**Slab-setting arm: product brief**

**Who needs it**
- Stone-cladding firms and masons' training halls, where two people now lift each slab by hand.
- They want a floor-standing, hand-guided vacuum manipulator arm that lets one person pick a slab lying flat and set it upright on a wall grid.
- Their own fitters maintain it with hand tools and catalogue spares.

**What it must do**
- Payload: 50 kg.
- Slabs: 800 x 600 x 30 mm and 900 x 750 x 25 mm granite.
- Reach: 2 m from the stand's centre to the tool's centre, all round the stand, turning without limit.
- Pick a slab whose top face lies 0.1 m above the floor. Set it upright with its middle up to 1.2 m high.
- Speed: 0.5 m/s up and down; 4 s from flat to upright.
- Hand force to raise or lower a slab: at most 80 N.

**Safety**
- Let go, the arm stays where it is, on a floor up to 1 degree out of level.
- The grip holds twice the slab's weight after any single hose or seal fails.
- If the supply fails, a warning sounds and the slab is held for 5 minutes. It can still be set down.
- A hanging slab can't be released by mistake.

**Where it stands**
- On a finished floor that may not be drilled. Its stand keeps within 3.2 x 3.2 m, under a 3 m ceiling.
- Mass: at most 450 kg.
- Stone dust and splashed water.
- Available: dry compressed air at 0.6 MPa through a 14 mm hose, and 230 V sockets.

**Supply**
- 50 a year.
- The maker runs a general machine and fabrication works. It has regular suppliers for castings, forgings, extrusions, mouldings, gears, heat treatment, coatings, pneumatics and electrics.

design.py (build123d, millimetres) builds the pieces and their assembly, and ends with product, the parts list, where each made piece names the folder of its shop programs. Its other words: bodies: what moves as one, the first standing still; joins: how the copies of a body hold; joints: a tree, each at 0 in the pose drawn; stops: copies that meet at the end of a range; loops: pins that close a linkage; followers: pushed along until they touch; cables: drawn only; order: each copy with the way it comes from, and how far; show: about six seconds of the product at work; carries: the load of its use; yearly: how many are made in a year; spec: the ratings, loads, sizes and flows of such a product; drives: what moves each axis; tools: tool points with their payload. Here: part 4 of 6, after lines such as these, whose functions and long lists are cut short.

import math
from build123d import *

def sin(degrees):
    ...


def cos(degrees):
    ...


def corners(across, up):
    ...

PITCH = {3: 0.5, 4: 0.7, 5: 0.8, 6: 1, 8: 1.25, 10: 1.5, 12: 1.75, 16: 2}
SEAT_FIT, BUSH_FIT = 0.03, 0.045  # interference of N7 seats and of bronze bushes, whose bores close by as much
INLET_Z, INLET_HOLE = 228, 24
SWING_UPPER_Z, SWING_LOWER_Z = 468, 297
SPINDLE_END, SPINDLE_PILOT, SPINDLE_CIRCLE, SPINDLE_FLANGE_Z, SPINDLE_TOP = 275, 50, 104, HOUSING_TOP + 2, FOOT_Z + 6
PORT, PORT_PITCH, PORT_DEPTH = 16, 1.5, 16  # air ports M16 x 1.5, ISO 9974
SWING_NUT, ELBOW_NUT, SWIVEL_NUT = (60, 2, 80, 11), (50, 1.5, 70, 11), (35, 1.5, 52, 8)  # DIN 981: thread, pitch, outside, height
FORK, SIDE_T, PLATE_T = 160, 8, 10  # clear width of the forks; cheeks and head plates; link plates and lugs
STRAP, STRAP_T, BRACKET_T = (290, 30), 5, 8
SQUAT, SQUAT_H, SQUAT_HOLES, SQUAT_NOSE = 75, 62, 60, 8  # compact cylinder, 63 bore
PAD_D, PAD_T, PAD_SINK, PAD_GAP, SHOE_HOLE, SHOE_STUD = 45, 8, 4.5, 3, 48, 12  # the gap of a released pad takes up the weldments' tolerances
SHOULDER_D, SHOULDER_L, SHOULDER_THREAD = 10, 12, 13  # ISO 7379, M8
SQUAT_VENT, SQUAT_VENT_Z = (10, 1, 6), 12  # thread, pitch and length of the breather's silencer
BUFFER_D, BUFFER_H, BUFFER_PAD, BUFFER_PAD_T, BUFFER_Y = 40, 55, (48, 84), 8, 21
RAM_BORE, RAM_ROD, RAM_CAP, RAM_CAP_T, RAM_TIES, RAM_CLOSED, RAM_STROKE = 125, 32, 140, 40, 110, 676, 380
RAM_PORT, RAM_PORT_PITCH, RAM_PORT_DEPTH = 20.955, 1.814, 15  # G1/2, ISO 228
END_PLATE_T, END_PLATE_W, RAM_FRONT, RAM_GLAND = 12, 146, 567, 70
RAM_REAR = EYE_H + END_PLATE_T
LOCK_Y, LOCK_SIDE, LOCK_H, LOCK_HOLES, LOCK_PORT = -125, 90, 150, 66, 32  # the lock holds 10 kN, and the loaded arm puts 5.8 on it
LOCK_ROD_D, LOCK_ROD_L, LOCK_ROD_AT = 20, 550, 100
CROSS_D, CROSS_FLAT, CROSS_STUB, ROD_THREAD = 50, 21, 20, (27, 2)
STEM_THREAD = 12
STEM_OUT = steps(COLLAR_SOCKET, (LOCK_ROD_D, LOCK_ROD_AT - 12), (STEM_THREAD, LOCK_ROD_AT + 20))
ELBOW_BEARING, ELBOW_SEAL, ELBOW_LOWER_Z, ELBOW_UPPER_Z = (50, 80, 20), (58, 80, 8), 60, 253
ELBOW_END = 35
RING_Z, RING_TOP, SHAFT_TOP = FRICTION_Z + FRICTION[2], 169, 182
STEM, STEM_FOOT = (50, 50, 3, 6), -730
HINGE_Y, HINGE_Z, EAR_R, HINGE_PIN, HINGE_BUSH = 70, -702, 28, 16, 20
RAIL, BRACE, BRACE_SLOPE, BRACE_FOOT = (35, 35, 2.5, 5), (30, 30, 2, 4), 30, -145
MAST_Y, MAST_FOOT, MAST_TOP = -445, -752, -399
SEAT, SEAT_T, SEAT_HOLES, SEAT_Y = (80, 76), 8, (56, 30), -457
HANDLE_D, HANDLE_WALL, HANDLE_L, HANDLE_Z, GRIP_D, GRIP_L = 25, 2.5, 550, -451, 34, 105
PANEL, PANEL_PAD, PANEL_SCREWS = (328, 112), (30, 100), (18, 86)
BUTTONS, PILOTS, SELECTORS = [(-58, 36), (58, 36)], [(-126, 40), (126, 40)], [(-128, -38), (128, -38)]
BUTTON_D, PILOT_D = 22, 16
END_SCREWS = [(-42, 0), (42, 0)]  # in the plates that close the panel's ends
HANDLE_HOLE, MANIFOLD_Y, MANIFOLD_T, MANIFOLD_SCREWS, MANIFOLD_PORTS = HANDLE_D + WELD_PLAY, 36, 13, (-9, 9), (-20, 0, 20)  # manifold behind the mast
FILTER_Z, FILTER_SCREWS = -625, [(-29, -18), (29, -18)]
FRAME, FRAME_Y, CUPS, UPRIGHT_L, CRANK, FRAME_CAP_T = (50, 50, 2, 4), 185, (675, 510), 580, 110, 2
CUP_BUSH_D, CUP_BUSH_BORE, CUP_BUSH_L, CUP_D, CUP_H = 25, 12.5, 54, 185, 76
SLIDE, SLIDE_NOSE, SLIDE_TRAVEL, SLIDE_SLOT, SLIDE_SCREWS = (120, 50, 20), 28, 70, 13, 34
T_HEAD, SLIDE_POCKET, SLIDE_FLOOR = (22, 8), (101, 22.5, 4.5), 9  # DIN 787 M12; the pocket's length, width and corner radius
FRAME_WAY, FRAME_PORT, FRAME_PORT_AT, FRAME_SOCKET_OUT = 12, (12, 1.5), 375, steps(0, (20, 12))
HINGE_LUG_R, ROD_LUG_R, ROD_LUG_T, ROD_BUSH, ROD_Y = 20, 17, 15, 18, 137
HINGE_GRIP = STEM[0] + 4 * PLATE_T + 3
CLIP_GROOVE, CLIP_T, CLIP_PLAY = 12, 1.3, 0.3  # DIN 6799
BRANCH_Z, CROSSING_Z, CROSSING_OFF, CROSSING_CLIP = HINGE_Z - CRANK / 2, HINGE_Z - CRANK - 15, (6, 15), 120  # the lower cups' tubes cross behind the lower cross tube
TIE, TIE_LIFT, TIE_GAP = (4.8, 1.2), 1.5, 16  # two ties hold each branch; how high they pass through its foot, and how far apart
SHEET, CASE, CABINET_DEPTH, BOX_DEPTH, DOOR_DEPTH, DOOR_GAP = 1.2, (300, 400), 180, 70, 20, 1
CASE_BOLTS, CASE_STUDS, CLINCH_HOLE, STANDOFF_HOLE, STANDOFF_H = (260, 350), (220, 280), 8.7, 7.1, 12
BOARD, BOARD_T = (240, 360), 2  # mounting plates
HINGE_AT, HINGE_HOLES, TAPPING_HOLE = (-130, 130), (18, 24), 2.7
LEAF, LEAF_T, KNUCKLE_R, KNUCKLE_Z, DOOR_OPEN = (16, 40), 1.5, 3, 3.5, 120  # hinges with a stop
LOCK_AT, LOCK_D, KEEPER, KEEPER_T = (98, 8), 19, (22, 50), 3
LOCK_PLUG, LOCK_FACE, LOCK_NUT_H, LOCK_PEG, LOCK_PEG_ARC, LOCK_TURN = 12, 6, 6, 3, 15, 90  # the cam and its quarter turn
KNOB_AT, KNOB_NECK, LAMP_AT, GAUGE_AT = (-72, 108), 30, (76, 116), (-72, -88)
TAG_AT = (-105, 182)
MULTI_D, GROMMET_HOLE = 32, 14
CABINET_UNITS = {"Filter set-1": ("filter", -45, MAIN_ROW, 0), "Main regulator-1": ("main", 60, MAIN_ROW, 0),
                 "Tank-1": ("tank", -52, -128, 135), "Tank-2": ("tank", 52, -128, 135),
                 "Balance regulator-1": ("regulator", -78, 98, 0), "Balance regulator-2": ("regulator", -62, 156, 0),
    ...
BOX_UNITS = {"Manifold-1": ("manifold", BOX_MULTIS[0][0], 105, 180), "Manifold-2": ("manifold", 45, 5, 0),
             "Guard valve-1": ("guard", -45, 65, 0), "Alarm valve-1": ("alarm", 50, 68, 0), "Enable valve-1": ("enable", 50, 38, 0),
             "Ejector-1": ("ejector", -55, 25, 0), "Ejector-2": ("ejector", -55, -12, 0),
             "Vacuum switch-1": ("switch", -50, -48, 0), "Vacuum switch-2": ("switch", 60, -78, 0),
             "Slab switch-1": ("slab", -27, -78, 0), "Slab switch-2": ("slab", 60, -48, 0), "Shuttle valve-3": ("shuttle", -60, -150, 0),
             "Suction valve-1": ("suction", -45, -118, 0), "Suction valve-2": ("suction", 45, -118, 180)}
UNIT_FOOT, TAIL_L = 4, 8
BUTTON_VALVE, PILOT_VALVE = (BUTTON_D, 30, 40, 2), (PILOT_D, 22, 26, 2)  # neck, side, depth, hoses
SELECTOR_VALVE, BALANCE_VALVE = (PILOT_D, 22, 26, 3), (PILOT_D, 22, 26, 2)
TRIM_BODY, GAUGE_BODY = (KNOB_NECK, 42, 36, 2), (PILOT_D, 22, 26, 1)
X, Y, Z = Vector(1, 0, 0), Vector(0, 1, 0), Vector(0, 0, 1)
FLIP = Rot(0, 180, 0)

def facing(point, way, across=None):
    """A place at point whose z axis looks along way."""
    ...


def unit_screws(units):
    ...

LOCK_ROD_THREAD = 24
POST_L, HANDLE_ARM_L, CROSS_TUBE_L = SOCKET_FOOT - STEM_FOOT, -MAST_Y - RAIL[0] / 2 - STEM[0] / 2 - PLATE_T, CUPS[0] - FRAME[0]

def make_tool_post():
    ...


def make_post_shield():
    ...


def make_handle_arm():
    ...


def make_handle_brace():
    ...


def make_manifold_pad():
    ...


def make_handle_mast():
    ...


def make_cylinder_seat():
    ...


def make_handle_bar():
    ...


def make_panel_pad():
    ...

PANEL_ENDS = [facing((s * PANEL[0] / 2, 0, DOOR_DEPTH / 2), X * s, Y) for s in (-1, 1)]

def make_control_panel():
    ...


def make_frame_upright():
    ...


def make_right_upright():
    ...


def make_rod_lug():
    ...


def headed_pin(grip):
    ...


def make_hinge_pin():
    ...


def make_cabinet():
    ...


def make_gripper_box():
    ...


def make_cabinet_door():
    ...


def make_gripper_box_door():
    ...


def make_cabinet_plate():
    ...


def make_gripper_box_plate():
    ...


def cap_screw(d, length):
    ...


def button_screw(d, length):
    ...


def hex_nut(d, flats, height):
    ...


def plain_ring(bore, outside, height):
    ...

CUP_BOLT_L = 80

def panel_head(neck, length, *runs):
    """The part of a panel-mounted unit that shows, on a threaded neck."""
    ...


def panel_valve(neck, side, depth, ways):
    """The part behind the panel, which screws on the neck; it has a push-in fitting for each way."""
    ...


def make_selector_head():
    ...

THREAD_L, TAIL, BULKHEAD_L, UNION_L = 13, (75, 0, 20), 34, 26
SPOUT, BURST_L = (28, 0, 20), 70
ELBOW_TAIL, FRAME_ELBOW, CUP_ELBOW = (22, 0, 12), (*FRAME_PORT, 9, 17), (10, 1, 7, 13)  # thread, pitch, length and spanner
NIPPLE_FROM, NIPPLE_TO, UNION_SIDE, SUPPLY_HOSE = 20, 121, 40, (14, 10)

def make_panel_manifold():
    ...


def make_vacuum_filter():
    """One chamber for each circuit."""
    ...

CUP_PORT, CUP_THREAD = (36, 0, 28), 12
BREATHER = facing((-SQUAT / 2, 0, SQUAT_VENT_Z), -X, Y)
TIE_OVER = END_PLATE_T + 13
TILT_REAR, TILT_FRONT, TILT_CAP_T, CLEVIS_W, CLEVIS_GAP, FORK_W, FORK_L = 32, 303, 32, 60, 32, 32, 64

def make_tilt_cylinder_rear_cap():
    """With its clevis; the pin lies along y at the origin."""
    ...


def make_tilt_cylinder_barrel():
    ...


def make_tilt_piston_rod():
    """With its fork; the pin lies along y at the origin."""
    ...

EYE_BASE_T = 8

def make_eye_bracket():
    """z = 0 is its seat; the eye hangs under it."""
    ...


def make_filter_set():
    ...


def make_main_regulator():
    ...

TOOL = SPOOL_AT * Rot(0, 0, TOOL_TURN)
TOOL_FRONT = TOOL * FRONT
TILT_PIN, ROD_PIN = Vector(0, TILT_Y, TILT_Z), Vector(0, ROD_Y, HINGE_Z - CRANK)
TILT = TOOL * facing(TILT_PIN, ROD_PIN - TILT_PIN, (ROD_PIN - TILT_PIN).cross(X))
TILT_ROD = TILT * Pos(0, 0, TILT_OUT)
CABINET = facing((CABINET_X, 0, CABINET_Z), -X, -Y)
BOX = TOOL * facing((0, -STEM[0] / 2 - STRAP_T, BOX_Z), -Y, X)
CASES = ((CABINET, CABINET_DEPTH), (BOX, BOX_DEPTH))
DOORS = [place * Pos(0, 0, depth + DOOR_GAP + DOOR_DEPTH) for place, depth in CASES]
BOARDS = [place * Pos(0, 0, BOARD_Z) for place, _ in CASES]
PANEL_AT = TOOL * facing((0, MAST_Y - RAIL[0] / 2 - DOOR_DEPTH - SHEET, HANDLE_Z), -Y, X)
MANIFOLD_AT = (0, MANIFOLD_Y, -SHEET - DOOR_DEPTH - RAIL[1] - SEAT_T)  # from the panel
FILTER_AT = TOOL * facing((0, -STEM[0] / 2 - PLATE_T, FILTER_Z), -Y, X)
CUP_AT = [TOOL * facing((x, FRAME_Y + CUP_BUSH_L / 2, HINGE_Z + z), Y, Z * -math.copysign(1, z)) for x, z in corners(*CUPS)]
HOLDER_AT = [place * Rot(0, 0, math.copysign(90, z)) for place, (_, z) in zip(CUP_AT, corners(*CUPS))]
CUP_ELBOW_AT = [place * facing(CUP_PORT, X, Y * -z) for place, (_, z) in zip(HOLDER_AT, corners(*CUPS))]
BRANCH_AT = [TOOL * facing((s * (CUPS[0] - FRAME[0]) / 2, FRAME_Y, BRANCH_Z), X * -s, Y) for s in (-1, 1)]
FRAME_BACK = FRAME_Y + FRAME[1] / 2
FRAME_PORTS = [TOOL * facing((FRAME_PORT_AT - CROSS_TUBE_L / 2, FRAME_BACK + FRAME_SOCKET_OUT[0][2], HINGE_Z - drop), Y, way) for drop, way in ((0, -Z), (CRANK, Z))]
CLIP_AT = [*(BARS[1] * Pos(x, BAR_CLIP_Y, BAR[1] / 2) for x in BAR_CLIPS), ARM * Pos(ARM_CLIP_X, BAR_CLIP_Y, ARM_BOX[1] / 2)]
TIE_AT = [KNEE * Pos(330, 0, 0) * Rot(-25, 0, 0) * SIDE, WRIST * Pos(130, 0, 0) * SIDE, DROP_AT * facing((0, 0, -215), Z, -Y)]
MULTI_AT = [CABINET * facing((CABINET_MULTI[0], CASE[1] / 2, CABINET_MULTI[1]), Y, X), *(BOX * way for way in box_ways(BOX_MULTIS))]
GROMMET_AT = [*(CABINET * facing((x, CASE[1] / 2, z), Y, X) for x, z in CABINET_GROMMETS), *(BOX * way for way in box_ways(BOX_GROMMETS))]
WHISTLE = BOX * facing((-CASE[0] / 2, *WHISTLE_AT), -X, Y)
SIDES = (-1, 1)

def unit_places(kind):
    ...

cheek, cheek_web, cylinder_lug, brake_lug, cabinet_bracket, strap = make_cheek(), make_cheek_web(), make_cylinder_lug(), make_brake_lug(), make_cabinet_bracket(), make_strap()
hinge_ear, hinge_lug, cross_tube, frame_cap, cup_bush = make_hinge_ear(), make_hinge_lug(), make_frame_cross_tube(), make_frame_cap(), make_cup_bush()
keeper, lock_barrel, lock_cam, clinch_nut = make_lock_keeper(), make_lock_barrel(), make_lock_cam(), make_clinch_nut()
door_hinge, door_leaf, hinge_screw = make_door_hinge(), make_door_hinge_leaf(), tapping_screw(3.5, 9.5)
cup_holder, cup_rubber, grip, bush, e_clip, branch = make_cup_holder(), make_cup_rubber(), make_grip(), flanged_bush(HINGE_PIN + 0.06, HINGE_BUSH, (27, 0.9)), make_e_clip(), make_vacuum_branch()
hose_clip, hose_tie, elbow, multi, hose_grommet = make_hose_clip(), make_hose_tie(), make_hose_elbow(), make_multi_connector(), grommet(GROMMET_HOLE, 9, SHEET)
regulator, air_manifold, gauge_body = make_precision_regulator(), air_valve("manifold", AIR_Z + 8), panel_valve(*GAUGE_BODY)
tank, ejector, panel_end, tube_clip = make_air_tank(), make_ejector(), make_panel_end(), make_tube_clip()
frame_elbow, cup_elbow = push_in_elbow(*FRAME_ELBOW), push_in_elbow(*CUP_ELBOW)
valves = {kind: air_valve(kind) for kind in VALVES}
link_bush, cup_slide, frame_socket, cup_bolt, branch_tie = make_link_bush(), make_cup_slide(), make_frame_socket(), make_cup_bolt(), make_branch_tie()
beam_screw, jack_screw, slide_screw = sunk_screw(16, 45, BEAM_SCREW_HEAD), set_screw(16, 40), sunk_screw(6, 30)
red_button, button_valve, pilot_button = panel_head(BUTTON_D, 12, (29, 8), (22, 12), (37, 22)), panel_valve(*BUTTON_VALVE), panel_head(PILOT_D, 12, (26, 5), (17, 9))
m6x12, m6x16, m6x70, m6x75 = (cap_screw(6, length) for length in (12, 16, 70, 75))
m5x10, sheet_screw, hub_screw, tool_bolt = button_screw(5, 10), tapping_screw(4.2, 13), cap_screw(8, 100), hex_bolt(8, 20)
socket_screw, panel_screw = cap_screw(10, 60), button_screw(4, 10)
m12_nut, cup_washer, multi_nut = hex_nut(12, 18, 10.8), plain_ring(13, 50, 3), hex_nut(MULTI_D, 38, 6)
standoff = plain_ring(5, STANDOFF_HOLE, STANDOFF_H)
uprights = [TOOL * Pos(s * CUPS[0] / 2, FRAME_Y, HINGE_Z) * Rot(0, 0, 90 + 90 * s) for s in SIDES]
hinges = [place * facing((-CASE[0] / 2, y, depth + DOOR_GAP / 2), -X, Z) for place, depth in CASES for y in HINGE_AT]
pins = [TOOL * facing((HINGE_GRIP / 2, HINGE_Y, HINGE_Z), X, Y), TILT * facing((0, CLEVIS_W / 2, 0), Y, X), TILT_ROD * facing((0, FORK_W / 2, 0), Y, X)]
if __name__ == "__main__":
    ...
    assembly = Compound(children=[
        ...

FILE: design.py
        TOOL * Pos(0, 0, STEM_FOOT) * make_tool_post(),  # Tool post-1
        TOOL_FRONT * Pos(0, STEM_FOOT, STEM[0] / 2) * make_post_shield(),  # Post shield-1
        *[TOOL * facing((x, HINGE_Y, HINGE_Z), X, -Z) * hinge_ear for x in (-STEM[0] / 2 - PLATE_T, STEM[0] / 2)],  # Hinge ear
        *[TOOL * facing((s * STEM[0] / 2, HINGE_Y, HINGE_Z), X * s) * bush for s in SIDES],  # Hinge bush
        TOOL_FRONT * Pos(0, HINGE_Z, STEM[0] / 2 + PLATE_T) * make_handle_arm(),  # Handle arm-1
        TOOL * facing((0, BRACE_FOOT, HINGE_Z + RAIL[1] / 2), (0, -cos(BRACE_SLOPE), sin(BRACE_SLOPE)), (0, sin(BRACE_SLOPE), cos(BRACE_SLOPE))) * make_handle_brace(),  # Handle brace-1
        TOOL * Pos(0, MAST_Y, MAST_FOOT) * make_handle_mast(),  # Handle mast-1

        TOOL * Pos(0, SEAT_Y, MAST_FOOT - SEAT_T) * make_cylinder_seat(),  # Cylinder seat-1
        TOOL * facing((-HANDLE_L / 2, MAST_Y, HANDLE_Z), X) * make_handle_bar(),  # Handle bar-1
        *[TOOL * facing((s * (HANDLE_L / 2 + 4 - GRIP_L), MAST_Y, HANDLE_Z), X * s) * grip for s in SIDES],  # Grip
        PANEL_AT * Pos(0, 0, -SHEET - DOOR_DEPTH) * make_panel_pad(),  # Panel pad-1
        PANEL_AT * FLIP * make_control_panel(),  # Control panel-1
        *[PANEL_AT * FLIP * end * panel_end for end in PANEL_ENDS],  # Panel end
        *[PANEL_AT * FLIP * end * Pos(x, y, SHEET) * hinge_screw for end in PANEL_ENDS for x, y in END_SCREWS],  # Panel end screw
        *[PANEL_AT * Pos(x, y, 0) * panel_screw for x, y in corners(*PANEL_SCREWS)],  # Panel screw
        *[PANEL_AT * Pos(x, y, 0) * red_button for x, y in BUTTONS],  # Release button
        *[PANEL_AT * Pos(x, y, -SHEET) * button_valve for x, y in BUTTONS],  # Release button valve
        *[PANEL_AT * Pos(x, y, 0) * pilot_button for x, y in PILOTS],  # Pilot button
        *[PANEL_AT * Pos(x, y, -SHEET) * panel_valve(*PILOT_VALVE) for x, y in PILOTS],  # Pilot button valve
        PANEL_AT * Pos(*SELECTORS[0]) * panel_head(PILOT_D, 12, (24, 5), (18, 17)),  # Balance knob-1
        PANEL_AT * Pos(*SELECTORS[0], -SHEET) * panel_valve(*BALANCE_VALVE),  # Balance valve-1
        PANEL_AT * Pos(*SELECTORS[1]) * make_selector_head(),  # Selector knob-1
        PANEL_AT * Pos(*SELECTORS[1], -SHEET) * panel_valve(*SELECTOR_VALVE),  # Selector valve-1
        PANEL_AT * Pos(MANIFOLD_AT) * make_manifold_pad(),  # Manifold pad-1
        PANEL_AT * Pos(MANIFOLD_AT) * FLIP * make_panel_manifold(),  # Panel manifold-1
        *[PANEL_AT * Pos(MANIFOLD_AT) * FLIP * Pos(x, 0, MANIFOLD_T) * cap_screw(4, 20) for x in MANIFOLD_SCREWS],  # Manifold screw
        *[BOX * Pos(0, s * CASE_BOLTS[1] / 2, -STRAP_T) * strap for s in SIDES],  # Box strap
        FILTER_AT * make_vacuum_filter(),  # Vacuum filter-1
        *[FILTER_AT * Pos(x, y, UNIT_FOOT) * m5x10 for x, y in FILTER_SCREWS],  # Filter screw
        TOOL * Pos(0, SEAT_Y, MAST_FOOT - SEAT_T) * make_eye_bracket(),  # Eye bracket-1
        *[TOOL * Pos(x, SEAT_Y + y, MAST_FOOT - SEAT_T - EYE_BASE_T) * FLIP * m6x16 for x, y in corners(*SEAT_HOLES)],  # Eye bracket screw
        TILT * make_tilt_cylinder_rear_cap(),  # Tilt cylinder rear cap-1
        TILT * make_tilt_cylinder_barrel(),  # Tilt cylinder barrel-1
        TILT_ROD * make_tilt_piston_rod(),  # Tilt piston rod-1
        pins[0] * make_hinge_pin(),  # Hinge pin-1
        pins[1] * headed_pin(CLEVIS_W),  # Clevis pin-1
        pins[2] * headed_pin(FORK_W),  # Fork pin-1
        *[place * Pos(0, 0, -length - CLIP_PLAY - CLIP_T) * e_clip for place, length in zip(pins, (HINGE_GRIP, CLEVIS_W, FORK_W))],  # Pin clip
        uprights[0] * Pos(0, 0, -UPRIGHT_L / 2) * make_frame_upright(),  # Frame upright-1
        uprights[1] * Pos(0, 0, -UPRIGHT_L / 2) * make_right_upright(),  # Right upright-1
        *[place * Rot(a, 0, 0) * Pos(0, 0, UPRIGHT_L / 2) * frame_cap for place in uprights for a in (0, 180)],  # Frame cap
        *[TOOL * facing((-CROSS_TUBE_L / 2, FRAME_Y, HINGE_Z - drop), X, Y) * cross_tube for drop in (0, CRANK)],  # Frame cross tube
        *[place * FLIP * frame_socket for place in FRAME_PORTS],  # Frame socket
        *[place * frame_elbow for place in FRAME_PORTS],  # Frame elbow
        *[TOOL * facing((s * CROSSING_CLIP, FRAME_BACK, CROSSING_Z), Y, X) * tube_clip for s in SIDES],  # Tube clip
        *[TOOL * facing((x, HINGE_Y, HINGE_Z), X, Z) * hinge_lug for x in (-HINGE_GRIP / 2, HINGE_GRIP / 2 - PLATE_T)],  # Hinge lug
        TOOL * facing(ROD_PIN - X * ROD_LUG_T / 2, X, Z) * make_rod_lug(),  # Rod lug-1
        TOOL * facing(ROD_PIN - X * ROD_LUG_T / 2, X, Z) * plain_ring(HINGE_PIN + 0.06, ROD_BUSH + BUSH_FIT, ROD_LUG_T),  # Rod lug bush-1
        *[place * Pos(0, 0, -CUP_BUSH_L) * cup_bush for place in CUP_AT],  # Cup bush
        *[place * cup_slide for place in CUP_AT],  # Cup slide
        *[place * Pos(0, 0, SLIDE_FLOOR) * cup_bolt for place in CUP_AT],  # Cup bolt
        *[place * Pos(x, y, 0) * FLIP * slide_screw for place in CUP_AT for x, y in corners(SLIDE_SCREWS, SLIDE_SCREWS)],  # Slide screw
        *[place * cup_holder for place in HOLDER_AT],  # Vacuum cup holder
        *[place * cup_rubber for place in HOLDER_AT],  # Vacuum cup
        *[place * cup_elbow for place in CUP_ELBOW_AT],  # Cup elbow
        *[place * Pos(0, 0, -CUP_BUSH_L - 3) * cup_washer for place in CUP_AT],  # Cup washer
        *[place * Pos(0, 0, -CUP_BUSH_L - 3 - 10.8) * m12_nut for place in CUP_AT],  # Cup nut
        *[place * branch for place in BRANCH_AT],  # Vacuum branch
        *[place * Pos(0, 0, BRANCH_Z - HINGE_Z + s * TIE_GAP / 2) * Rot(a, 0, 0) * branch_tie for place, a in zip(uprights, (0, 180)) for s in SIDES],  # Branch tie
        CABINET * make_cabinet(),  # Cabinet-1
        BOX * make_gripper_box(),  # Gripper box-1
        DOORS[0] * FLIP * make_cabinet_door(),  # Cabinet door-1
        DOORS[1] * FLIP * make_gripper_box_door(),  # Gripper box door-1
        *[place * Pos(x, y, SHEET) * clinch_nut for place, _ in CASES for x, y in corners(*CASE_BOLTS)],  # Clinch nut
        *[place * Pos(x, y, -STRAP_T) * FLIP * m6x12 for place, _ in CASES for x, y in corners(*CASE_BOLTS)],  # Case screw
        *[place * Pos(x, y, 0) * standoff for place, _ in CASES for x, y in corners(*CASE_STUDS)],  # Standoff
        BOARDS[0] * Pos(0, 0, -BOARD_T) * make_cabinet_plate(),  # Cabinet plate-1
        BOARDS[1] * Pos(0, 0, -BOARD_T) * make_gripper_box_plate(),  # Gripper box plate-1
        *[place * Pos(x, y, 0) * m5x10 for place in BOARDS for x, y in corners(*CASE_STUDS)],  # Plate screw
        *[place * Pos(x, y, UNIT_FOOT) * sheet_screw for place, units in zip(BOARDS, (CABINET_UNITS, BOX_UNITS)) for x, y in unit_screws(units.values())],  # Unit screw
        unit_places("filter")[0] * make_filter_set(),  # Filter set-1
        *[place * regulator for place in unit_places("regulator")],  # Balance regulator
        unit_places("main")[0] * make_main_regulator(),  # Main regulator-1
        *[place * tank for place in unit_places("tank")],  # Tank
        *[place * air_manifold for place in unit_places("manifold")],  # Manifold
        unit_places("supply")[0] * valves["supply"],  # Supply valve-1
        unit_places("select")[0] * valves["select"],  # Select valve-1
        *[place * valves["balance"] for place in unit_places("balance")],  # Balance switch
        unit_places("brake")[0] * valves["brake"],  # Brake valve-1
        unit_places("set-down")[0] * valves["set-down"],  # Set-down valve-1
        unit_places("hold")[0] * valves["hold"],  # Hold valve-1
        unit_places("lowering")[0] * valves["lowering"],  # Lowering valve-1
        *[place * valves["shuttle"] for place in unit_places("shuttle")],  # Shuttle valve
        unit_places("guard")[0] * valves["guard"],  # Guard valve-1
        unit_places("enable")[0] * valves["enable"],  # Enable valve-1
        unit_places("alarm")[0] * valves["alarm"],  # Alarm valve-1
        *[place * valves["switch"] for place in unit_places("switch")],  # Vacuum switch
        *[place * valves["slab"] for place in unit_places("slab")],  # Slab switch
        *[place * valves["suction"] for place in unit_places("suction")],  # Suction valve
        *[place * ejector for place in unit_places("ejector")],  # Ejector
        WHISTLE * panel_head(PILOT_D, 12, (24, 6), (16, 24)),  # Whistle horn-1
        WHISTLE * Pos(0, 0, -SHEET) * gauge_body,  # Whistle-1
        *[place * Pos((CASE[0] - KEEPER[0]) / 2 - SHEET, LOCK_AT[1], depth - 4 - KEEPER_T) * keeper for place, depth in CASES],  # Lock keeper
        *[place * Pos(*LOCK_AT) * lock_barrel for place in DOORS],  # Lock barrel
        *[place * Pos(*LOCK_AT, -SHEET - LOCK_NUT_H) * hex_nut(LOCK_D, 24, LOCK_NUT_H) for place in DOORS],  # Lock barrel nut
        *[place * Pos(*LOCK_AT) * lock_cam for place in DOORS],  # Lock cam
        *[place * door_hinge for place in hinges],  # Door hinge
        *[place * door_leaf for place in hinges],  # Door hinge leaf
        *[place * Pos(x, y, LEAF_T) * hinge_screw for place in hinges for x, y in corners(*HINGE_HOLES)],  # Hinge screw
        DOORS[1] * Pos(*KNOB_AT) * panel_head(KNOB_NECK, 12, (48, 5), (42, 30)),  # Trim regulator knob-1
        DOORS[1] * Pos(*KNOB_AT, -SHEET) * panel_valve(*TRIM_BODY),  # Trim regulator-1
        DOORS[1] * Pos(*LAMP_AT) * panel_head(PILOT_D, 12, (32, 5), (22, 12)),  # Vacuum indicator lens-1
        DOORS[1] * Pos(*LAMP_AT, -SHEET) * gauge_body,  # Vacuum indicator-1
        DOORS[1] * Pos(*GAUGE_AT) * panel_head(PILOT_D, 12, (46, 10), (40, 12)),  # Vacuum gauge dial-1
        DOORS[1] * Pos(*GAUGE_AT, -SHEET) * gauge_body,  # Vacuum gauge-1
        DOORS[1] * Pos(*TAG_AT) * panel_screw,  # Tag screw-1
        DOORS[1] * Pos(*TAG_AT, -SHEET) * FLIP * hex_nut(4, 7, 3.2),  # Tag nut-1
        *[place * multi for place in MULTI_AT],  # Multi-tube connector
        *[place * Pos(0, 0, -SHEET - 6) * multi_nut for place in MULTI_AT],  # Connector nut
        *[place * hose_grommet for place in GROMMET_AT],  # Hose grommet
        *[place * hose_clip for place in CLIP_AT],  # Hose clip
        *[place * Pos(0, 0, 2) * button_screw(3, 6) for place in CLIP_AT],  # Clip screw
        *[place * hose_tie for place in TIE_AT],  # Hose tie
    ])


# ---- The product
def each(name, first, last=None):
    """The names of copies: each("Pin", 3) is the first three, each("Pin", 3, 4) the third and fourth."""
    first, last = (1, first) if last is None else (first, last)
    return [f"{name}-{k}" for k in range(first, last + 1)]


def one(*names):
    return [f"{name}-1" for name in names]


def spot(frame, *point):
    return list((frame * Pos(*point or (0, 0, 0))).position)


def heading(frame, *way):
    return list(((frame * Pos(*way)).position - frame.position).normalized())


def made(material, finish, *names):
    return {name: {"folder": name.lower().replace(" ", "_"), "material": material, "finish": finish} for name in names}


def bought(name, finish, material, grams=None, *threads, **more):
    return {"bought": name, "finish": finish, "material": material, **({"grams": grams} if grams else {}), **({"threads": list(threads)} if threads else {}), **more}


def standard(name, finish="zinc steel"):
    return {"bought": name, "finish": finish}


def thread(male, d, pitch, start, end):
    start, end = ((0, 0, p) if isinstance(p, (int, float)) else p for p in (start, end))
    return {"male": male, "d": d, "pitch": pitch, "from": list(start), "to": list(end)}


def lock_nut(name, size, grams):
    return bought(f"slotted lock nut {name} DIN 981", BLACK, "steel", grams, thread(False, size[0], size[1], 0, size[3]))


def put(copies, way=(0, 0, 1), travel=150, frame=Pos()):
    return {"put": [copies] if isinstance(copies, str) else copies, "from": heading(frame, *way), "travel": travel}


def way_in(copy, frame, *moves):
    return {"put": [copy], "path": [list((frame * Pos(*move)).position - frame.position) for move in moves]}


def first(*copies):
    return {"put": list(copies)}


def both(copies, way, travel, frame=Pos()):
    """The first half of the copies comes from the far end of way, the second half from way."""
    half = len(copies) // 2
    return [put(copies[:half], [-v for v in way], travel, frame), put(copies[half:], way, travel, frame)]


def group(name, *parts):
    return {"group": name, "steps": list(parts)}


def joined(how, hub, *others):
    return [[other, hub, how] for other in others]


def paired(how, these, those):
    return [[a, b, how] for a, b in zip(these, those)]


S235, S355, C45, DC01 = "mild steel S235", "structural steel S355", "steel C45", "steel DC01"
WHITE, GREY, BLUE, SKY, YELLOW, PALE = "white paint", "#4b4d54 paint", "#0f6494 paint", "#1b86c4 paint", "#d9a012 paint", "#c6c6bc paint"
ZINC, BLACK, BRIGHT, DARK, RUBBER = "zinc steel", "blackened steel", "steel", "#26272b paint", "black rubber"
UP, DOWN, NEAR, FAR, AHEAD, BEHIND = (0, 0, 1), (0, 0, -1), (0, -1, 0), (0, 1, 0), (1, 0, 0), (-1, 0, 0)
LIFT_RAM, TILT_RAM = "low-friction tie-rod air cylinder 125 x 380 with end cushions, 0.6 MPa", "air cylinder 63 x 175 with rear clevis, rod fork, throttles and pilot check valves with bleed screws, 0.6 MPa"
BRAKE_RAM, CUP, UNION = "spring-applied, air-released brake cylinder 63 x 10, 1.2 kN, rear port feeding the rod side", "vacuum suction cup 185 mm for stone, four M6 holes", "rotary air union M16x1.5"
RED_BUTTON, PILOT_BUTTON, SELECTOR = "3/2 air valve with red mushroom button", "3/2 air valve with flush button, universal", "5/3 air valve with selector knob, spring-centred, exhaust centre"
BALANCE_SELECTOR, ALARM, CROSS_UNIT = "3/2 air valve with round selector knob, detented", "panel air whistle, 90 dB, with restrictor for 10 l/min", "spherical plain bearing GE 30 C, 30 x 47 x 22"
TRIM, INDICATOR, GAUGE, CAM_LOCK = "panel air regulator with knob and low stop", "pneumatic vacuum indicator", "panel vacuum gauge, 0 to -100 kPa", "cabinet cam lock"
DOOR_HINGE = "flat cabinet hinge 32 x 40, opening 120 degrees"
RAM_THREAD = thread(False, RAM_PORT, RAM_PORT_PITCH, (0, RAM_CAP / 2, RAM_CAP_T / 2), (0, RAM_CAP / 2 - RAM_PORT_DEPTH, RAM_CAP_T / 2))
SPOUT_THREADS = thread(True, RAM_PORT, RAM_PORT_PITCH, 0, -THREAD_L), thread(False, PORT, PORT_PITCH, SPOUT, (SPOUT[0] - THREAD_L, *SPOUT[1:]))

PIECES = {
    **made(S355, GREY, "Outrigger"),
    **made(S235, GREY, "Outrigger cap", "Outrigger boss", "Base plate", "Pedestal tube", "Gusset", "Pedestal flange"),
    **made(S355, ZINC, "Column housing", "Swivel housing"),
    **made(S235, ZINC, "Housing flange", "Brake disc", "Lock rod collar", "Lock rod stem", "Brake bracket", "Shoe guide", "Column brake shoe", "Elbow brake shoe", "Large end washer", "Small end washer", "Pivot spacer", "Swivel thrust ring", "Swivel stop block"),
    **made("acetal (POM)", "white plastic", "Swivel friction washer"),
    **made(C45, ZINC, "Column spindle", "Swivel shaft"),
    **made("alloy steel 42CrMo4", ZINC, "Cross shaft"),
    **made(C45, BLACK, "Elbow spindle", "Pivot bush", "Link bush"),
    **made("alloy steel 42CrMo4", BRIGHT, "Pivot pin", "Foot pin", "Hinge pin"),
    **made("hardened shaft steel", BRIGHT, "Lock rod"),
    **made("aluminium 6061-T6", "aluminium", "Caliper", "Cup slide"),
    **made("aluminium 6061-T6", YELLOW, "Ramp"),
    **made(S235, WHITE, "Column foot", "Column tube", "Column cap", "Cheek", "Cheek web", "Cylinder lug", "Brake lug", "Cabinet bracket", "Bar cap", "Bar boss", "Buffer pad", "Strike pad", "Link plate"),
    **made(S355, WHITE, "Bar", "Cylinder foot plate", "Cylinder head plate"),
    **made(S235, WHITE, "Cylinder eye", "Head plate", "Head rib", "Elbow sleeve", "Elbow disc"),
    **made(S235, WHITE, "Forearm box", "Forearm hub", "Forearm diaphragm", "Tail cap", "Nose cap", "Elbow stop", "Root tube", "Middle tube", "Outer tube", "Drop tube", "Drop flange"),
    "Cabinet strap": {"folder": "strap", "material": S235, "finish": WHITE},
    "Box strap": {"folder": "strap", "material": S235, "finish": YELLOW},
    **made(DC01, WHITE, "Guard"),
    **made(DC01, BLUE, "Cover face", "Cover rim"),
    **made(S235, BLUE, "Cover post"),
    **made(S235, YELLOW, "Post socket", "Swivel stop", "Tool post", "Post shield", "Hinge ear", "Handle arm", "Handle brace", "Handle mast", "Cylinder seat", "Handle bar", "Panel pad", "Manifold pad"),
    **made(S235, YELLOW, "Frame upright", "Right upright", "Frame cross tube", "Frame cap", "Frame socket", "Cup bush", "Hinge lug", "Rod lug"),
    **made(DC01, SKY, "Control panel", "Panel end"),
    **made(DC01, PALE, "Cabinet", "Gripper box", "Cabinet door", "Gripper box door", "Lock keeper"),
    **made("galvanised steel DX51D", ZINC, "Cabinet plate", "Gripper box plate"),
    "Ramp screw": standard("ISO7380 M4x10"), "Base bolt": standard("ISO4017 M16x50", BLACK), "Base washer": standard("ISO7089 M16"), "Flange screw": standard("ISO10642 M12x55"),
    "Disc screw": standard("ISO10642 M6x20"), "Spindle screw": standard("ISO4762 M10x35", BLACK), "Cover screw": standard("ISO7380 M6x20", BLACK),
    "Brake screw": standard("ISO4762 M6x75", BLACK), "Elbow brake screw": standard("ISO4762 M6x70", BLACK), "Pad screw": standard("ISO7380 M5x12"),
    "Pin screw": standard("ISO10642 M10x25", BLACK), "Jack screw": standard("ISO4026 M16x40", BLACK), "Collar set screw": standard("ISO4026 M6x6", BLACK),
    "Lock rod nut": standard("ISO4035 M12"), "Tie rod nut": standard("ISO4032 M12", BLACK),
    "Guard screw": standard("ISO7380 M5x10", BLACK), "Hub screw": standard("ISO4762 M8x100", BLACK), "Bracket screw": standard("ISO10642 M8x20"),
    "Tool flange bolt": standard("ISO4017 M8x20"), "Socket screw": standard("ISO4762 M10x60", BLACK), "Panel screw": standard("ISO7380 M4x10", BLACK),
    "Filter screw": standard("ISO7380 M5x10"), "Eye bracket screw": standard("ISO4762 M6x16", BLACK), "Slide screw": standard("ISO10642 M6x30"),
    "Case screw": standard("ISO4762 M6x12", BLACK), "Plate screw": standard("ISO7380 M5x10"), "Unit screw": standard("TAPPING 4.2x13"), "Clip screw": standard("ISO7380 M3x6"),
    "Hinge screw": standard("TAPPING 3.5x9.5"), "Clinch nut": standard("CLINCH M6"), "Standoff": standard("STANDOFF M5x12"), "Pin clip": standard("DIN6799 12", BLACK),
    "Cup nut": standard("ISO4032 M12"), "Manifold screw": standard("ISO4762 M4x20", BLACK),
    "Panel end screw": standard("TAPPING 3.5x9.5", BLACK), "Tag screw": standard("ISO7380 M4x10", BLACK), "Tag nut": standard("ISO4032 M4"),
    "Cross bearing inner ring": bought(CROSS_UNIT, BRIGHT, "bearing steel", 75), "Cross bearing outer ring": bought(CROSS_UNIT, BLACK, "bearing steel", 75),
    "Outrigger screw": bought("countersunk socket screw M16 x 45, ISO 10642", BLACK, "steel", 85, thread(True, 16, 2, -9, -45)),
    "Cup washer": bought("mudguard washer 13 x 50 x 3", ZINC, "steel", 43),
    "Cup bolt": bought("T-slot bolt M12 x 80, DIN 787", ZINC, "steel", 100, thread(True, 12, 1.75, 55 - CUP_BOLT_L, -CUP_BOLT_L)),
    "Swivel wave spring": bought("wave spring washer 41 x 50 x 0.8, 5.2 high free, 200 N at 4", BLACK, "spring steel", 3, flexible=True),
    **{f"{name} {part}": bought(unit, BRIGHT, "bearing steel", grams) for name, unit, parts in (
        ("Upper swing bearing", "taper roller bearing 32014, 70 x 110 x 25", {"cone": 580, "cup": 260}),
        ("Lower swing bearing", "taper roller bearing 32012, 60 x 95 x 23", {"cone": 400, "cup": 190}),
        ("Elbow bearing", "taper roller bearing 32010, 50 x 80 x 20", {"cone": 250, "cup": 120}),
        ("Pivot bearing", "double-row angular contact ball bearing 3205-2RS, 25 x 52 x 20.6", {"inner ring": 55, "outer ring": 125}),
        ("Swivel bearing", "ball bearing 6208-2RS, 40 x 80 x 18", {"inner ring": 150, "outer ring": 220})) for part, grams in parts.items()},
    "Swing seal": bought("shaft lip seal 85 x 110 x 10", RUBBER, "rubber NBR", 55), "Elbow seal": bought("shaft lip seal 58 x 80 x 8", RUBBER, "rubber NBR", 30),
    "Swing lock nut": lock_nut("KM12", SWING_NUT, 160), "Elbow lock nut": lock_nut("KM10", ELBOW_NUT, 140), "Swivel lock nut": lock_nut("KM7", SWIVEL_NUT, 55),
    **{f"{name} tab washer": bought(f"tab washer {size} DIN 5406", BLACK, "steel", grams) for name, size, grams in (("Swing", "MB12", 15), ("Elbow", "MB10", 15), ("Swivel", "MB7", 9))},
    "Eye bush": bought("wrapped bronze bush 25 x 28 x 25", "bronze", "phosphor bronze", 26), "Rod lug bush": bought("wrapped bronze bush 16 x 18 x 15", "bronze", "phosphor bronze", 7),
    "Hinge bush": bought("flanged bronze bush 16 x 20 x 11", "bronze", "phosphor bronze", 12), "Caliper bush": bought("flanged bronze bush 10 x 12 x 11", "bronze", "phosphor bronze", 4),
    "Clevis pin": bought("clevis pin 16 x 60 with clip groove", ZINC, "steel", 115), "Fork pin": bought("clevis pin 16 x 32 with clip groove", ZINC, "steel", 70),
    "Weld elbow": bought("butt-weld elbow 90 degrees, 70 x 4, radius 75", WHITE, S235, 770),
    "Buffer": bought("polyurethane buffer 40 x 55, 90 Shore A, 1 kN/mm, M8 stud", RUBBER, "rubber", 95, thread(True, 8, 1.25, 0, 0.5 - BUFFER_PAD_T)),
    **{name: bought("shoulder screw 10 x 12, M8, ISO 7379", BLACK, "steel", 22, thread(True, 8, 1.25, 0, -SHOULDER_THREAD)) for name in ("Caliper screw", "Rod lock screw")},
    "Brake pad": bought("friction puck 45 x 8, friction 0.5", "#3a342e plastic", "bakelite", 25),
    "Grip": bought("rubber handle grip 25 x 105", RUBBER, "rubber", 55),
    "Brake cylinder": bought(BRAKE_RAM, "aluminium", "aluminium", 600, thread(False, *SQUAT_VENT[:2], spot(BREATHER), spot(BREATHER, 0, 0, -SQUAT_VENT[2] - 2))),
    "Brake silencer": bought("sintered breather silencer M10x1", "brass", "brass", 9, thread(True, *SQUAT_VENT[:2], 0, -SQUAT_VENT[2])),
    "Brake piston": bought(BRAKE_RAM, "chrome", "steel", 220, thread(False, 10, 1.5, -SQUAT_NOSE, SHOE_STUD + 4 - SQUAT_NOSE)),
    "Lift cylinder rear cap": bought(LIFT_RAM, DARK, "aluminium", 1500, RAM_THREAD),
    "Lift cylinder front cap": bought(LIFT_RAM, DARK, "aluminium", 1600, RAM_THREAD),
    "Lift cylinder barrel": bought(LIFT_RAM, "#a5a069 paint", "aluminium", 1750),
    "Lift cylinder tie rod": bought(LIFT_RAM, ZINC, "steel", 470, thread(True, 12, 1.75, 0, TIE_OVER), thread(True, 12, 1.75, RAM_FRONT - RAM_REAR + TIE_OVER, RAM_FRONT - RAM_REAR + 2 * TIE_OVER)),
    "Lift piston rod": bought(LIFT_RAM, "chrome", "steel", 4400, thread(True, *ROD_THREAD, -CROSS_FLAT, 17)),
    "Rod lock": bought("spring-applied, air-released rod lock for 20 mm rod, 10 kN both ways, open from 0.4 MPa", "aluminium", "aluminium", 4000, *(thread(False, 8, 1.25, (x, y, 0), (x, y, -16)) for x, y in corners(LOCK_HOLES, LOCK_HOLES))),
    "Silencer": bought("exhaust throttle with silencer M16x1.5", "#3f74b8 plastic", "PP", 30, thread(True, PORT, PORT_PITCH, 0, 1 - THREAD_L)),
    "Tilt cylinder rear cap": bought(TILT_RAM, DARK, "aluminium", 600), "Tilt cylinder barrel": bought(TILT_RAM, "#77766f paint", "aluminium", 1220),
    "Tilt piston rod": bought(TILT_RAM, "chrome", "steel", 1200),
    "Eye bracket": bought("eye bracket for 63 mm cylinder", DARK, "cast iron", 480),
    "Vacuum cup holder": bought(CUP, "aluminium", "aluminium", 390, *(thread(False, 6, 1, (x, y, SLIDE[2]), (x, y, SLIDE[2] + CUP_THREAD)) for x, y in corners(SLIDE_SCREWS, SLIDE_SCREWS)),
                                thread(False, *CUP_ELBOW[:2], CUP_PORT, (CUP_PORT[0] - CUP_ELBOW[2] - 2, *CUP_PORT[1:]))),
    "Vacuum cup": bought(CUP, RUBBER, "rubber NBR", 480),
    "Frame elbow": bought("swivelling push-in elbow 6 mm, M12x1.5, with seal", "black plastic", "brass", 25, thread(True, *FRAME_PORT, 0, -FRAME_ELBOW[2])),
    "Cup elbow": bought("swivelling push-in elbow 8 mm, M10x1, with seal", "black plastic", "brass", 16, thread(True, *CUP_ELBOW[:2], 0, -CUP_ELBOW[2])),
    "Tube clip": bought("self-adhesive clip for two 8 mm tubes", "black plastic", "PA6", 1),
    "Vacuum branch": bought("push-in branch 8 mm, three ways, with tie mount", "black plastic", "PBT", 18), "Branch tie": bought("cable tie 4.8 x 250", "white plastic", "PA6", 2, flexible=True),
    "Vacuum filter": bought("vacuum filter block, two stations, 8 mm", "white plastic", "PBT", 130),
    "Rotary union body": bought(UNION, "brass", "brass", 420, thread(False, PORT, PORT_PITCH, (UNION_SIDE / 2, 0, INLET_Z), (UNION_SIDE / 2 - 10, 0, INLET_Z))),
    "Rotary union rotor": bought(UNION, BRIGHT, "steel", 85, thread(True, PORT, PORT_PITCH, SPINDLE_END, SPINDLE_END + 11)),
    "Inlet nipple": bought("long hose nipple M16x1.5 with screwed ferrule for 14 x 10 hose", ZINC, "steel", 140, thread(True, PORT, PORT_PITCH, NIPPLE_FROM - 9, NIPPLE_FROM + 3)),
    "Spindle hose union": bought("push-in union M16x1.5 for 12 mm tube", "brass", "brass", 55, thread(True, PORT, PORT_PITCH, 0, -10)),
    "Hose elbow": bought("hose elbow M16x1.5 with screwed ferrule for 16 x 10 hose", "#b5ab85 paint", "brass", 140, thread(True, PORT, PORT_PITCH, 0, -THREAD_L)),
    "Cylinder elbow": bought("elbow G1/2 to M16x1.5 female", "#b5ab85 paint", "brass", 130, *SPOUT_THREADS),
    "Blocking valve": bought("air-piloted 2/2 blocking valve G1/2, spring closed, with two pressure taps and a bleed screw", "#b5ab85 paint", "brass", 240, *SPOUT_THREADS),
    "Hose-burst valve": bought("hose-burst valve M16x1.5, shuts to 80 l/min at 800, with screwed ferrule for 16 x 10 hose", "#b5ab85 paint", "brass", 130, thread(True, PORT, PORT_PITCH, 0, 1 - THREAD_L)),
    "Bulkhead union": bought("female push-in union M16x1.5 for 12 mm tube", "brass", "brass", 55, thread(False, PORT, PORT_PITCH, 0, -THREAD_L)),
    "Inlet grommet": bought("push-in grommet 24 x 16", RUBBER, "rubber", 4), "Hose grommet": bought("push-in grommet 14 x 9", RUBBER, "rubber", 2),
    "Multi-tube connector": bought("keyed multi-tube air connector M32x1.5, 10 ways", "black plastic", "PBT", 60, thread(True, MULTI_D, 1.5, 0, -14)),
    "Connector nut": bought("panel nut M32x1.5", "black plastic", "PA6", 5, thread(False, MULTI_D, 1.5, 0, 6)),
    "Hose clip": bought("P-clip for 20 mm hose", "black plastic", "PA6", 3), "Hose tie": bought("cable tie", "black plastic", "PA6", 3, flexible=True),
    "Release button": bought(RED_BUTTON, "#c81e32 plastic", "ABS", 20, thread(True, BUTTON_D, 1, 0, -12)),
    "Release button valve": bought(RED_BUTTON, "aluminium", "aluminium", 85, thread(False, BUTTON_D, 1, 0, -14)),
    "Pilot button": bought(PILOT_BUTTON, "chrome", "brass", 20, thread(True, PILOT_D, 1, 0, -12)),
    "Pilot button valve": bought(PILOT_BUTTON, "aluminium", "aluminium", 30, thread(False, PILOT_D, 1, 0, -14)),
    "Selector knob": bought(SELECTOR, "black plastic", "ABS", 10, thread(True, PILOT_D, 1, 0, -12)),
    "Selector valve": bought(SELECTOR, "aluminium", "aluminium", 30, thread(False, PILOT_D, 1, 0, -14)),
    "Balance knob": bought(BALANCE_SELECTOR, "black plastic", "ABS", 10, thread(True, PILOT_D, 1, 0, -12)),
    "Balance valve": bought(BALANCE_SELECTOR, "aluminium", "aluminium", 30, thread(False, PILOT_D, 1, 0, -14)),
    "Whistle horn": bought(ALARM, ZINC, "brass", 35, thread(True, PILOT_D, 1, 0, -12)),
    "Whistle": bought(ALARM, "brass", "brass", 40, thread(False, PILOT_D, 1, 0, -14)),
    "Trim regulator knob": bought(TRIM, "black plastic", "ABS", 35, thread(True, KNOB_NECK, 1.5, 0, -12)),
    "Trim regulator": bought(TRIM, "aluminium", "aluminium", 140, thread(False, KNOB_NECK, 1.5, 0, -14)),
    "Vacuum indicator lens": bought(INDICATOR, "chrome", "PC", 12, thread(True, PILOT_D, 1, 0, -12)),
    "Vacuum indicator": bought(INDICATOR, "black plastic", "PBT", 15, thread(False, PILOT_D, 1, 0, -14)),
    "Vacuum gauge dial": bought(GAUGE, "chrome", "steel", 45, thread(True, PILOT_D, 1, 0, -12)),
    "Vacuum gauge": bought(GAUGE, "brass", "brass", 40, thread(False, PILOT_D, 1, 0, -14)),
    "Lock barrel": bought(CAM_LOCK, "#a9a98f paint", "zinc", 70, thread(True, LOCK_D, 1, 0, -20)),
    "Lock barrel nut": bought("panel nut M19x1", ZINC, "steel", 10, thread(False, LOCK_D, 1, 0, LOCK_NUT_H)), "Lock cam": bought(CAM_LOCK, ZINC, "steel", 50),
    "Door hinge": bought(DOOR_HINGE, ZINC, "steel", 12), "Door hinge leaf": bought(DOOR_HINGE, ZINC, "steel", 10),
    "Filter set": bought("air filter regulator with shut-off valve, mist separator and gauge, 0.6 MPa", "#d8d8d2 paint", "aluminium", 750),
    "Balance regulator": bought("precision air regulator, 0.01 to 0.8 MPa", "#d8d8d2 paint", "aluminium", 200),
    "Main regulator": bought("air-piloted relieving precision regulator", "#d8d8d2 paint", "aluminium", 560),
    "Tank": bought("air reservoir 1 l with inlet check valve and drain cock", "aluminium", "aluminium", 520),

    **{name: bought(unit, "aluminium", "aluminium", grams) for name, unit, grams in (
        ("Supply valve", "3/2 pressure sequence valve, 0.5 MPa, with exhaust silencer", 60),
        ("Select valve", "3/2 valve with two air pilots, universal, bistable", 85),
        ("Balance switch", "3/2 differential pressure valve, normally open, 0.04 MPa, with exhaust silencer", 95),
        ("Brake valve", "air-piloted 3/2 valve, normally closed, with exhaust silencer and three outlets", 85),
        ("Set-down valve", "5/2 pressure sequence valve, dual supply, 0.28 MPa, with exhaust silencer", 85),
        ("Hold valve", "3/2 pressure sequence valve, on at 0.42 MPa and off at 0.2, with exhaust silencer, two inlets and three outlets", 95),
        ("Lowering valve", "air-piloted 5/2 valve, universal, spring return, with exhaust throttle for 80 l/min", 90),
        ("Guard valve", "5/2 pressure sequence valve, dual supply, 0.5 MPa, with exhaust silencer", 85),
        ("Enable valve", "air-piloted 3/2 valve, normally open, with exhaust silencer", 85),
        ("Alarm valve", "air-piloted 3/2 valve, normally closed, with exhaust silencer", 60),
        ("Suction valve", "air-piloted 3/2 vacuum valve, normally open, with vent filter", 85),
        ("Vacuum switch", "vacuum-operated 3/2 valve, universal, -45 kPa", 95),
        ("Slab switch", "vacuum-operated 3/2 valve, normally open, -5 kPa, with exhaust silencer", 70),
        ("Shuttle valve", "shuttle valve", 45), ("Manifold", "push-in manifold, one way to five", 90))},
    "Panel manifold": bought("push-in manifold, one way to two", "black plastic", "PBT", 25),
    "Ejector": bought("multi-stage vacuum ejector, 50 l/min, with check valve and air saving at -70 kPa", "#55585e plastic", "PBT", 190),
}
PIECES["Column spindle"]["threads"] = [thread(True, *SWING_NUT[:2], SPINDLE_END, SWING_LOWER_Z)]
PIECES["Elbow spindle"]["threads"] = [thread(True, *ELBOW_NUT[:2], ELBOW_END, ELBOW_LOWER_Z)]
PIECES["Swivel shaft"]["threads"] = [thread(True, *SWIVEL_NUT[:2], SHAFT_TOP, RING_TOP - 2)]
PIECES["Lock rod stem"]["threads"] = [thread(True, STEM_THREAD, PITCH[STEM_THREAD], *STEM_OUT[1][1:])]
PIECES["Lock rod"]["threads"] = [thread(False, STEM_THREAD, PITCH[STEM_THREAD], LOCK_ROD_L, LOCK_ROD_L - LOCK_ROD_THREAD)]


def bushes(k):
    """The two in the fork of the k-th pivot."""
    return each("Link bush", 2) if k == 4 else each("Pivot bush", 2 * k - 1, 2 * k) if k < 4 else each("Pivot bush", 2 * k - 3, 2 * k - 2)


def pinned(k):
    """What is clamped on the pin of the k-th pivot."""
    ends = (2 * k - 1, 2 * k)
    washers = each("Small end washer", *ends) if k <= 4 else each("Large end washer", 2 * k - 9, 2 * k - 8)
    return [f"Pivot pin-{k}", f"Pivot spacer-{k}", *each("Pivot bearing inner ring", *ends), *bushes(k), *washers, *each("Pin screw", *ends)]


def in_bar(k):
    return [f"Bar-{k}", *each("Bar cap", 2 * k - 1, 2 * k), *each("Bar boss", 6)[k - 1::2], *(c for j in (k, k + 2, k + 4) for c in each("Pivot bearing outer ring", 2 * j - 1, 2 * j))]


UNITS = [list(CABINET_UNITS), list(BOX_UNITS)]
UNIT_SCREWS = [each("Unit screw", 2 * len(CABINET_UNITS)), each("Unit screw", 2 * len(CABINET_UNITS) + 1, 2 * len(CABINET_UNITS | BOX_UNITS))]
CASE_NAMES = ("Cabinet", "Gripper box")
GROMMETS, MULTIS = [each("Hose grommet", 4), each("Hose grommet", 5, 9)], [(1,), (2, 3)]


def hinge_screws(k, leaf):
    """Of the k-th case: those in its own leaves (0) or in its door's (1)."""
    return [f"Hinge screw-{8 * k - 7 + 2 * leaf + j}" for j in (0, 1, 4, 5)]


def in_case(k):
    name, four = CASE_NAMES[k - 1], (4 * k - 3, 4 * k)
    return [*one(name, f"{name} plate"), f"Lock keeper-{k}", *(f"{part}-{j}" for part in ("Multi-tube connector", "Connector nut") for j in MULTIS[k - 1]),
            *(c for part in ("Clinch nut", "Case screw", "Standoff", "Plate screw") for c in each(part, *four)),
            *each("Door hinge", 2 * k - 1, 2 * k), *hinge_screws(k, 0), *UNITS[k - 1], *UNIT_SCREWS[k - 1], *GROMMETS[k - 1]]


def on_door(k):
    return [f"{CASE_NAMES[k - 1]} door-1", f"Lock barrel-{k}", f"Lock barrel nut-{k}", *each("Door hinge leaf", 2 * k - 1, 2 * k), *hinge_screws(k, 1)]


PANEL_HEADS = [*each("Release button", 2), *each("Pilot button", 2), *one("Balance knob", "Selector knob")]
PANEL_VALVES = [*each("Release button valve", 2), *each("Pilot button valve", 2), *one("Balance valve", "Selector valve")]
DOOR_HEADS, DOOR_UNITS = one("Trim regulator knob", "Vacuum indicator lens", "Vacuum gauge dial"), one("Trim regulator", "Vacuum indicator", "Vacuum gauge")
LIFT_CYLINDER = [*one("Lift cylinder rear cap", "Lift cylinder barrel", "Lift cylinder front cap"), *each("Lift cylinder tie rod", 4)]
TILT_CYLINDER, UPRIGHTS = one("Tilt cylinder rear cap", "Tilt cylinder barrel"), one("Frame upright", "Right upright")

BODIES = {
    "base": one("Base plate"),
    "column": [*one("Column spindle", "Upper swing bearing cone", "Lower swing bearing cone", "Swing tab washer", "Swing lock nut", "Rotary union rotor", "Spindle hose union"),
               *one("Column foot", "Column tube", "Column cap", "Foot pin"), *each("Spindle screw", 8),
               *(c for name in ("Cheek", "Cheek web", "Cylinder lug", "Brake lug", "Caliper bush", "Cabinet bracket", "Cabinet strap", "Cover face", "Cover rim") for c in each(name, 2)),
               *each("Cover post", 8), *each("Cover screw", 8), *each("Hose elbow", 3), *each("Bulkhead union", 3),
               *each("Small end washer", 9, 10), *each("Pin screw", 13, 14), *pinned(1), *pinned(2), *in_case(1)],
    "caliper": [*one("Caliper", "Brake cylinder", "Brake silencer"), *each("Caliper screw", 2), *each("Brake screw", 4), "Brake pad-3", "Pad screw-3"],
    "column brake": one("Brake piston", "Column brake shoe", "Brake pad", "Pad screw"),
    "lower bar": [*in_bar(1), "Buffer pad-1", *each("Buffer", 2)],
    "upper bar": [*in_bar(2), *each("Strike pad", 2), *each("Hose clip", 3), *each("Clip screw", 3)],
    "link": [*each("Link plate", 2), *each("Cross bearing outer ring", 2), *pinned(3), *pinned(4)],
    "lift cylinder": [*LIFT_CYLINDER, *one("Cylinder eye", "Eye bush", "Cylinder foot plate", "Cylinder head plate", "Rod lock", "Guard"),
                      *each("Tie rod nut", 8), *each("Rod lock screw", 4), *each("Guard screw", 8), *one("Blocking valve", "Hose-burst valve", "Cylinder elbow", "Silencer")],
    "lift rod": [*one("Lift piston rod", "Cross shaft", "Lock rod collar", "Collar set screw", "Lock rod stem", "Lock rod nut", "Lock rod"), "Small end washer-11", "Pin screw-15", *each("Cross bearing inner ring", 2)],
    "head": [*each("Head plate", 2), *each("Head rib", 2), *one("Elbow sleeve", "Elbow disc", "Elbow seal"), "Elbow stop-2", *each("Elbow bearing cup", 2), *pinned(5), *pinned(6)],
    "forearm": [*one("Forearm box", "Elbow spindle", "Elbow tab washer", "Elbow lock nut", "Forearm hub", "Forearm diaphragm", "Tail cap", "Nose cap", "Elbow stop", "Root tube", "Middle tube", "Outer tube", "Weld elbow", "Drop tube", "Drop flange"),
                *one("Brake bracket", "Shoe guide", "Swivel housing", "Swivel stop block", "Swivel friction washer"), *each("Elbow bearing cone", 2), *each("Hub screw", 8), *each("Bracket screw", 4),
                "Brake cylinder-2", "Brake silencer-2", *each("Elbow brake screw", 4), *each("Tool flange bolt", 6), *each("Swivel bearing outer ring", 2), "Hose clip-4", "Clip screw-4", *each("Hose tie", 3)],
    "elbow brake": ["Brake piston-2", "Elbow brake shoe-1", "Brake pad-2", "Pad screw-2"],
    "post": [*one("Tool post", "Swivel shaft", "Swivel thrust ring", "Swivel wave spring", "Swivel tab washer", "Swivel lock nut", "Post socket", "Swivel stop", "Post shield", "Handle arm", "Handle brace", "Handle mast"),
             *one("Cylinder seat", "Handle bar", "Panel pad", "Control panel", "Manifold pad", "Panel manifold", "Vacuum filter", "Eye bracket", "Whistle", "Whistle horn"),
             *(c for name in ("Swivel bearing inner ring", "Socket screw", "Hinge ear", "Hinge bush", "Grip", "Box strap", "Filter screw", "Manifold screw", "Panel end") for c in each(name, 2)),
             *each("Panel screw", 4), *each("Panel end screw", 4), *each("Eye bracket screw", 4), *PANEL_HEADS, *PANEL_VALVES, *in_case(2)],
    "cup frame": [*(c for name in ("Frame cross tube", "Frame socket", "Frame elbow", "Tube clip", "Hinge lug", "Vacuum branch") for c in each(name, 2)), *UPRIGHTS, *one("Rod lug", "Rod lug bush", "Hinge pin", "Pin clip"),
                  *(c for name in ("Frame cap", "Cup bush", "Cup slide", "Cup bolt", "Vacuum cup holder", "Vacuum cup", "Cup elbow", "Cup washer", "Cup nut", "Branch tie") for c in each(name, 4)), *each("Slide screw", 16)],
    "tilt cylinder": [*TILT_CYLINDER, "Clevis pin-1", "Pin clip-2"],
    "tilt rod": [*one("Tilt piston rod", "Fork pin"), "Pin clip-3"],
    "cabinet door": on_door(1), "cabinet cam": ["Lock cam-1"],
    "box door": [*on_door(2), *DOOR_HEADS, *DOOR_UNITS, *one("Tag screw", "Tag nut")], "box cam": ["Lock cam-2"],
}

# Welds are MIG fillets, and TIG on the covers, cabinet corners, lock keepers, stops and cup frame, which is leak-tested before painting. Spindle, pin, caliper, rod lock,
# pad, slide, socket and set screws, both brake shoes and the lift rod's thread go in with thread lock; the three spindle nuts have tab washers
JOINS = [
    *(j for k in range(1, 5) for j in joined("weld", f"Outrigger-{k}", f"Outrigger cap-{k}", *each("Outrigger boss", 4 * k - 3, 4 * k))),
    *joined("weld", "Pedestal tube-1", "Base plate-1", "Pedestal flange-1", *each("Gusset", 4)), *joined("weld", "Base plate-1", *each("Gusset", 4)),
    *joined("weld", "Column housing-1", "Housing flange-1"),
    *joined("press", "Column housing-1", *one("Upper swing bearing cup", "Lower swing bearing cup", "Swing seal")),
    *joined("snap", "Pedestal tube-1", "Inlet grommet-1"),
    *joined("press", "Inlet grommet-1", "Inlet nipple-1"),  # the rubber only hugs the nipple, which is screwed into the union and keeps it from turning
    *joined("weld", "Column foot-1", "Column tube-1", *each("Cylinder lug", 2), *each("Brake lug", 2)), *paired("press", each("Caliper bush", 2), each("Brake lug", 2)),
    *joined("weld", "Column cap-1", "Column tube-1", *each("Cheek", 2), *each("Cheek web", 2)),
    *(j for web in each("Cheek web", 2) for j in joined("weld", web, *each("Cheek", 2))),
    *joined("weld", "Column tube-1", *each("Cabinet bracket", 2)), *paired("weld", each("Cabinet strap", 2), each("Cabinet bracket", 2)),
    *(j for k in (1, 2) for j in joined("weld", f"Cover face-{k}", f"Cover rim-{k}", *each("Cover post", 4 * k - 3, 4 * k))),
    *(j for k in (1, 2) for j in joined("weld", f"Bar-{k}", *in_bar(k)[1:6])), *joined("weld", "Bar-1", "Buffer pad-1"), *joined("weld", "Bar-2", *each("Strike pad", 2)),
    *(j for k in range(1, 7) for j in joined("press", f"Bar boss-{k}", *each("Pivot bearing outer ring", 2 * k - 1, 2 * k))),
    *paired("press", each("Cross bearing outer ring", 2), each("Link plate", 2)),
    *(j for k, fork in enumerate(("Cheek", "Cheek", "Link plate", "Link plate", "Head plate", "Head plate"), 1) for j in paired("press", bushes(k), each(fork, 2))),
    *joined("weld", "Cylinder eye-1", "Cylinder foot plate-1"), *joined("press", "Cylinder eye-1", "Eye bush-1"), *joined("weld", "Lock rod collar-1", "Lock rod stem-1"),
    *(j for plate in each("Head plate", 2) for j in joined("weld", plate, *each("Head rib", 2), "Elbow disc-1")), *joined("weld", "Elbow sleeve-1", *each("Head rib", 2)),
    *joined("press", "Elbow sleeve-1", *each("Elbow bearing cup", 2), "Elbow seal-1"), *joined("weld", "Elbow disc-1", "Elbow stop-2"),
    *joined("weld", "Forearm box-1", *one("Forearm hub", "Forearm diaphragm", "Tail cap", "Nose cap", "Elbow stop")), *joined("weld", "Forearm diaphragm-1", "Root tube-1"),
    *paired("weld", one("Nose cap", "Root tube", "Middle tube", "Outer tube", "Weld elbow", "Drop tube"), one("Root tube", "Middle tube", "Outer tube", "Weld elbow", "Drop tube", "Drop flange")),
    *paired("tie", each("Hose tie", 3), one("Middle tube", "Outer tube", "Drop tube")),
    *joined("press", "Swivel housing-1", *each("Swivel bearing outer ring", 2)), *joined("weld", "Swivel housing-1", "Swivel stop block-1"),
    *joined("weld", "Brake bracket-1", "Shoe guide-1"),
    *joined("weld", "Post socket-1", "Swivel stop-1"), *joined("weld", "Tool post-1", *one("Post socket", "Post shield"), *each("Hinge ear", 2), *each("Box strap", 2)),
    *joined("weld", "Handle arm-1", *one("Post shield", "Handle brace")), *joined("weld", "Handle mast-1", *one("Handle arm", "Handle brace", "Cylinder seat", "Handle bar", "Panel pad", "Manifold pad")),
    *paired("press", each("Hinge bush", 2), each("Hinge ear", 2)), *joined("press", "Handle bar-1", *each("Grip", 2)),
    *(j for k in (1, 2) for j in joined("weld", UPRIGHTS[k - 1], *each("Frame cross tube", 2), *each("Frame cap", 2 * k - 1, 2 * k), *each("Cup bush", 2 * k - 1, 2 * k))),
    *joined("weld", "Frame cross tube-1", *each("Hinge lug", 2)), *joined("weld", "Frame cross tube-2", "Rod lug-1"), *joined("press", "Rod lug-1", "Rod lug bush-1"),
    *paired("weld", each("Frame socket", 2), each("Frame cross tube", 2)),
    *(j for k in (1, 2) for held in (UPRIGHTS[k - 1], f"Vacuum branch-{k}") for j in joined("tie", held, *each("Branch tie", 2 * k - 1, 2 * k))),
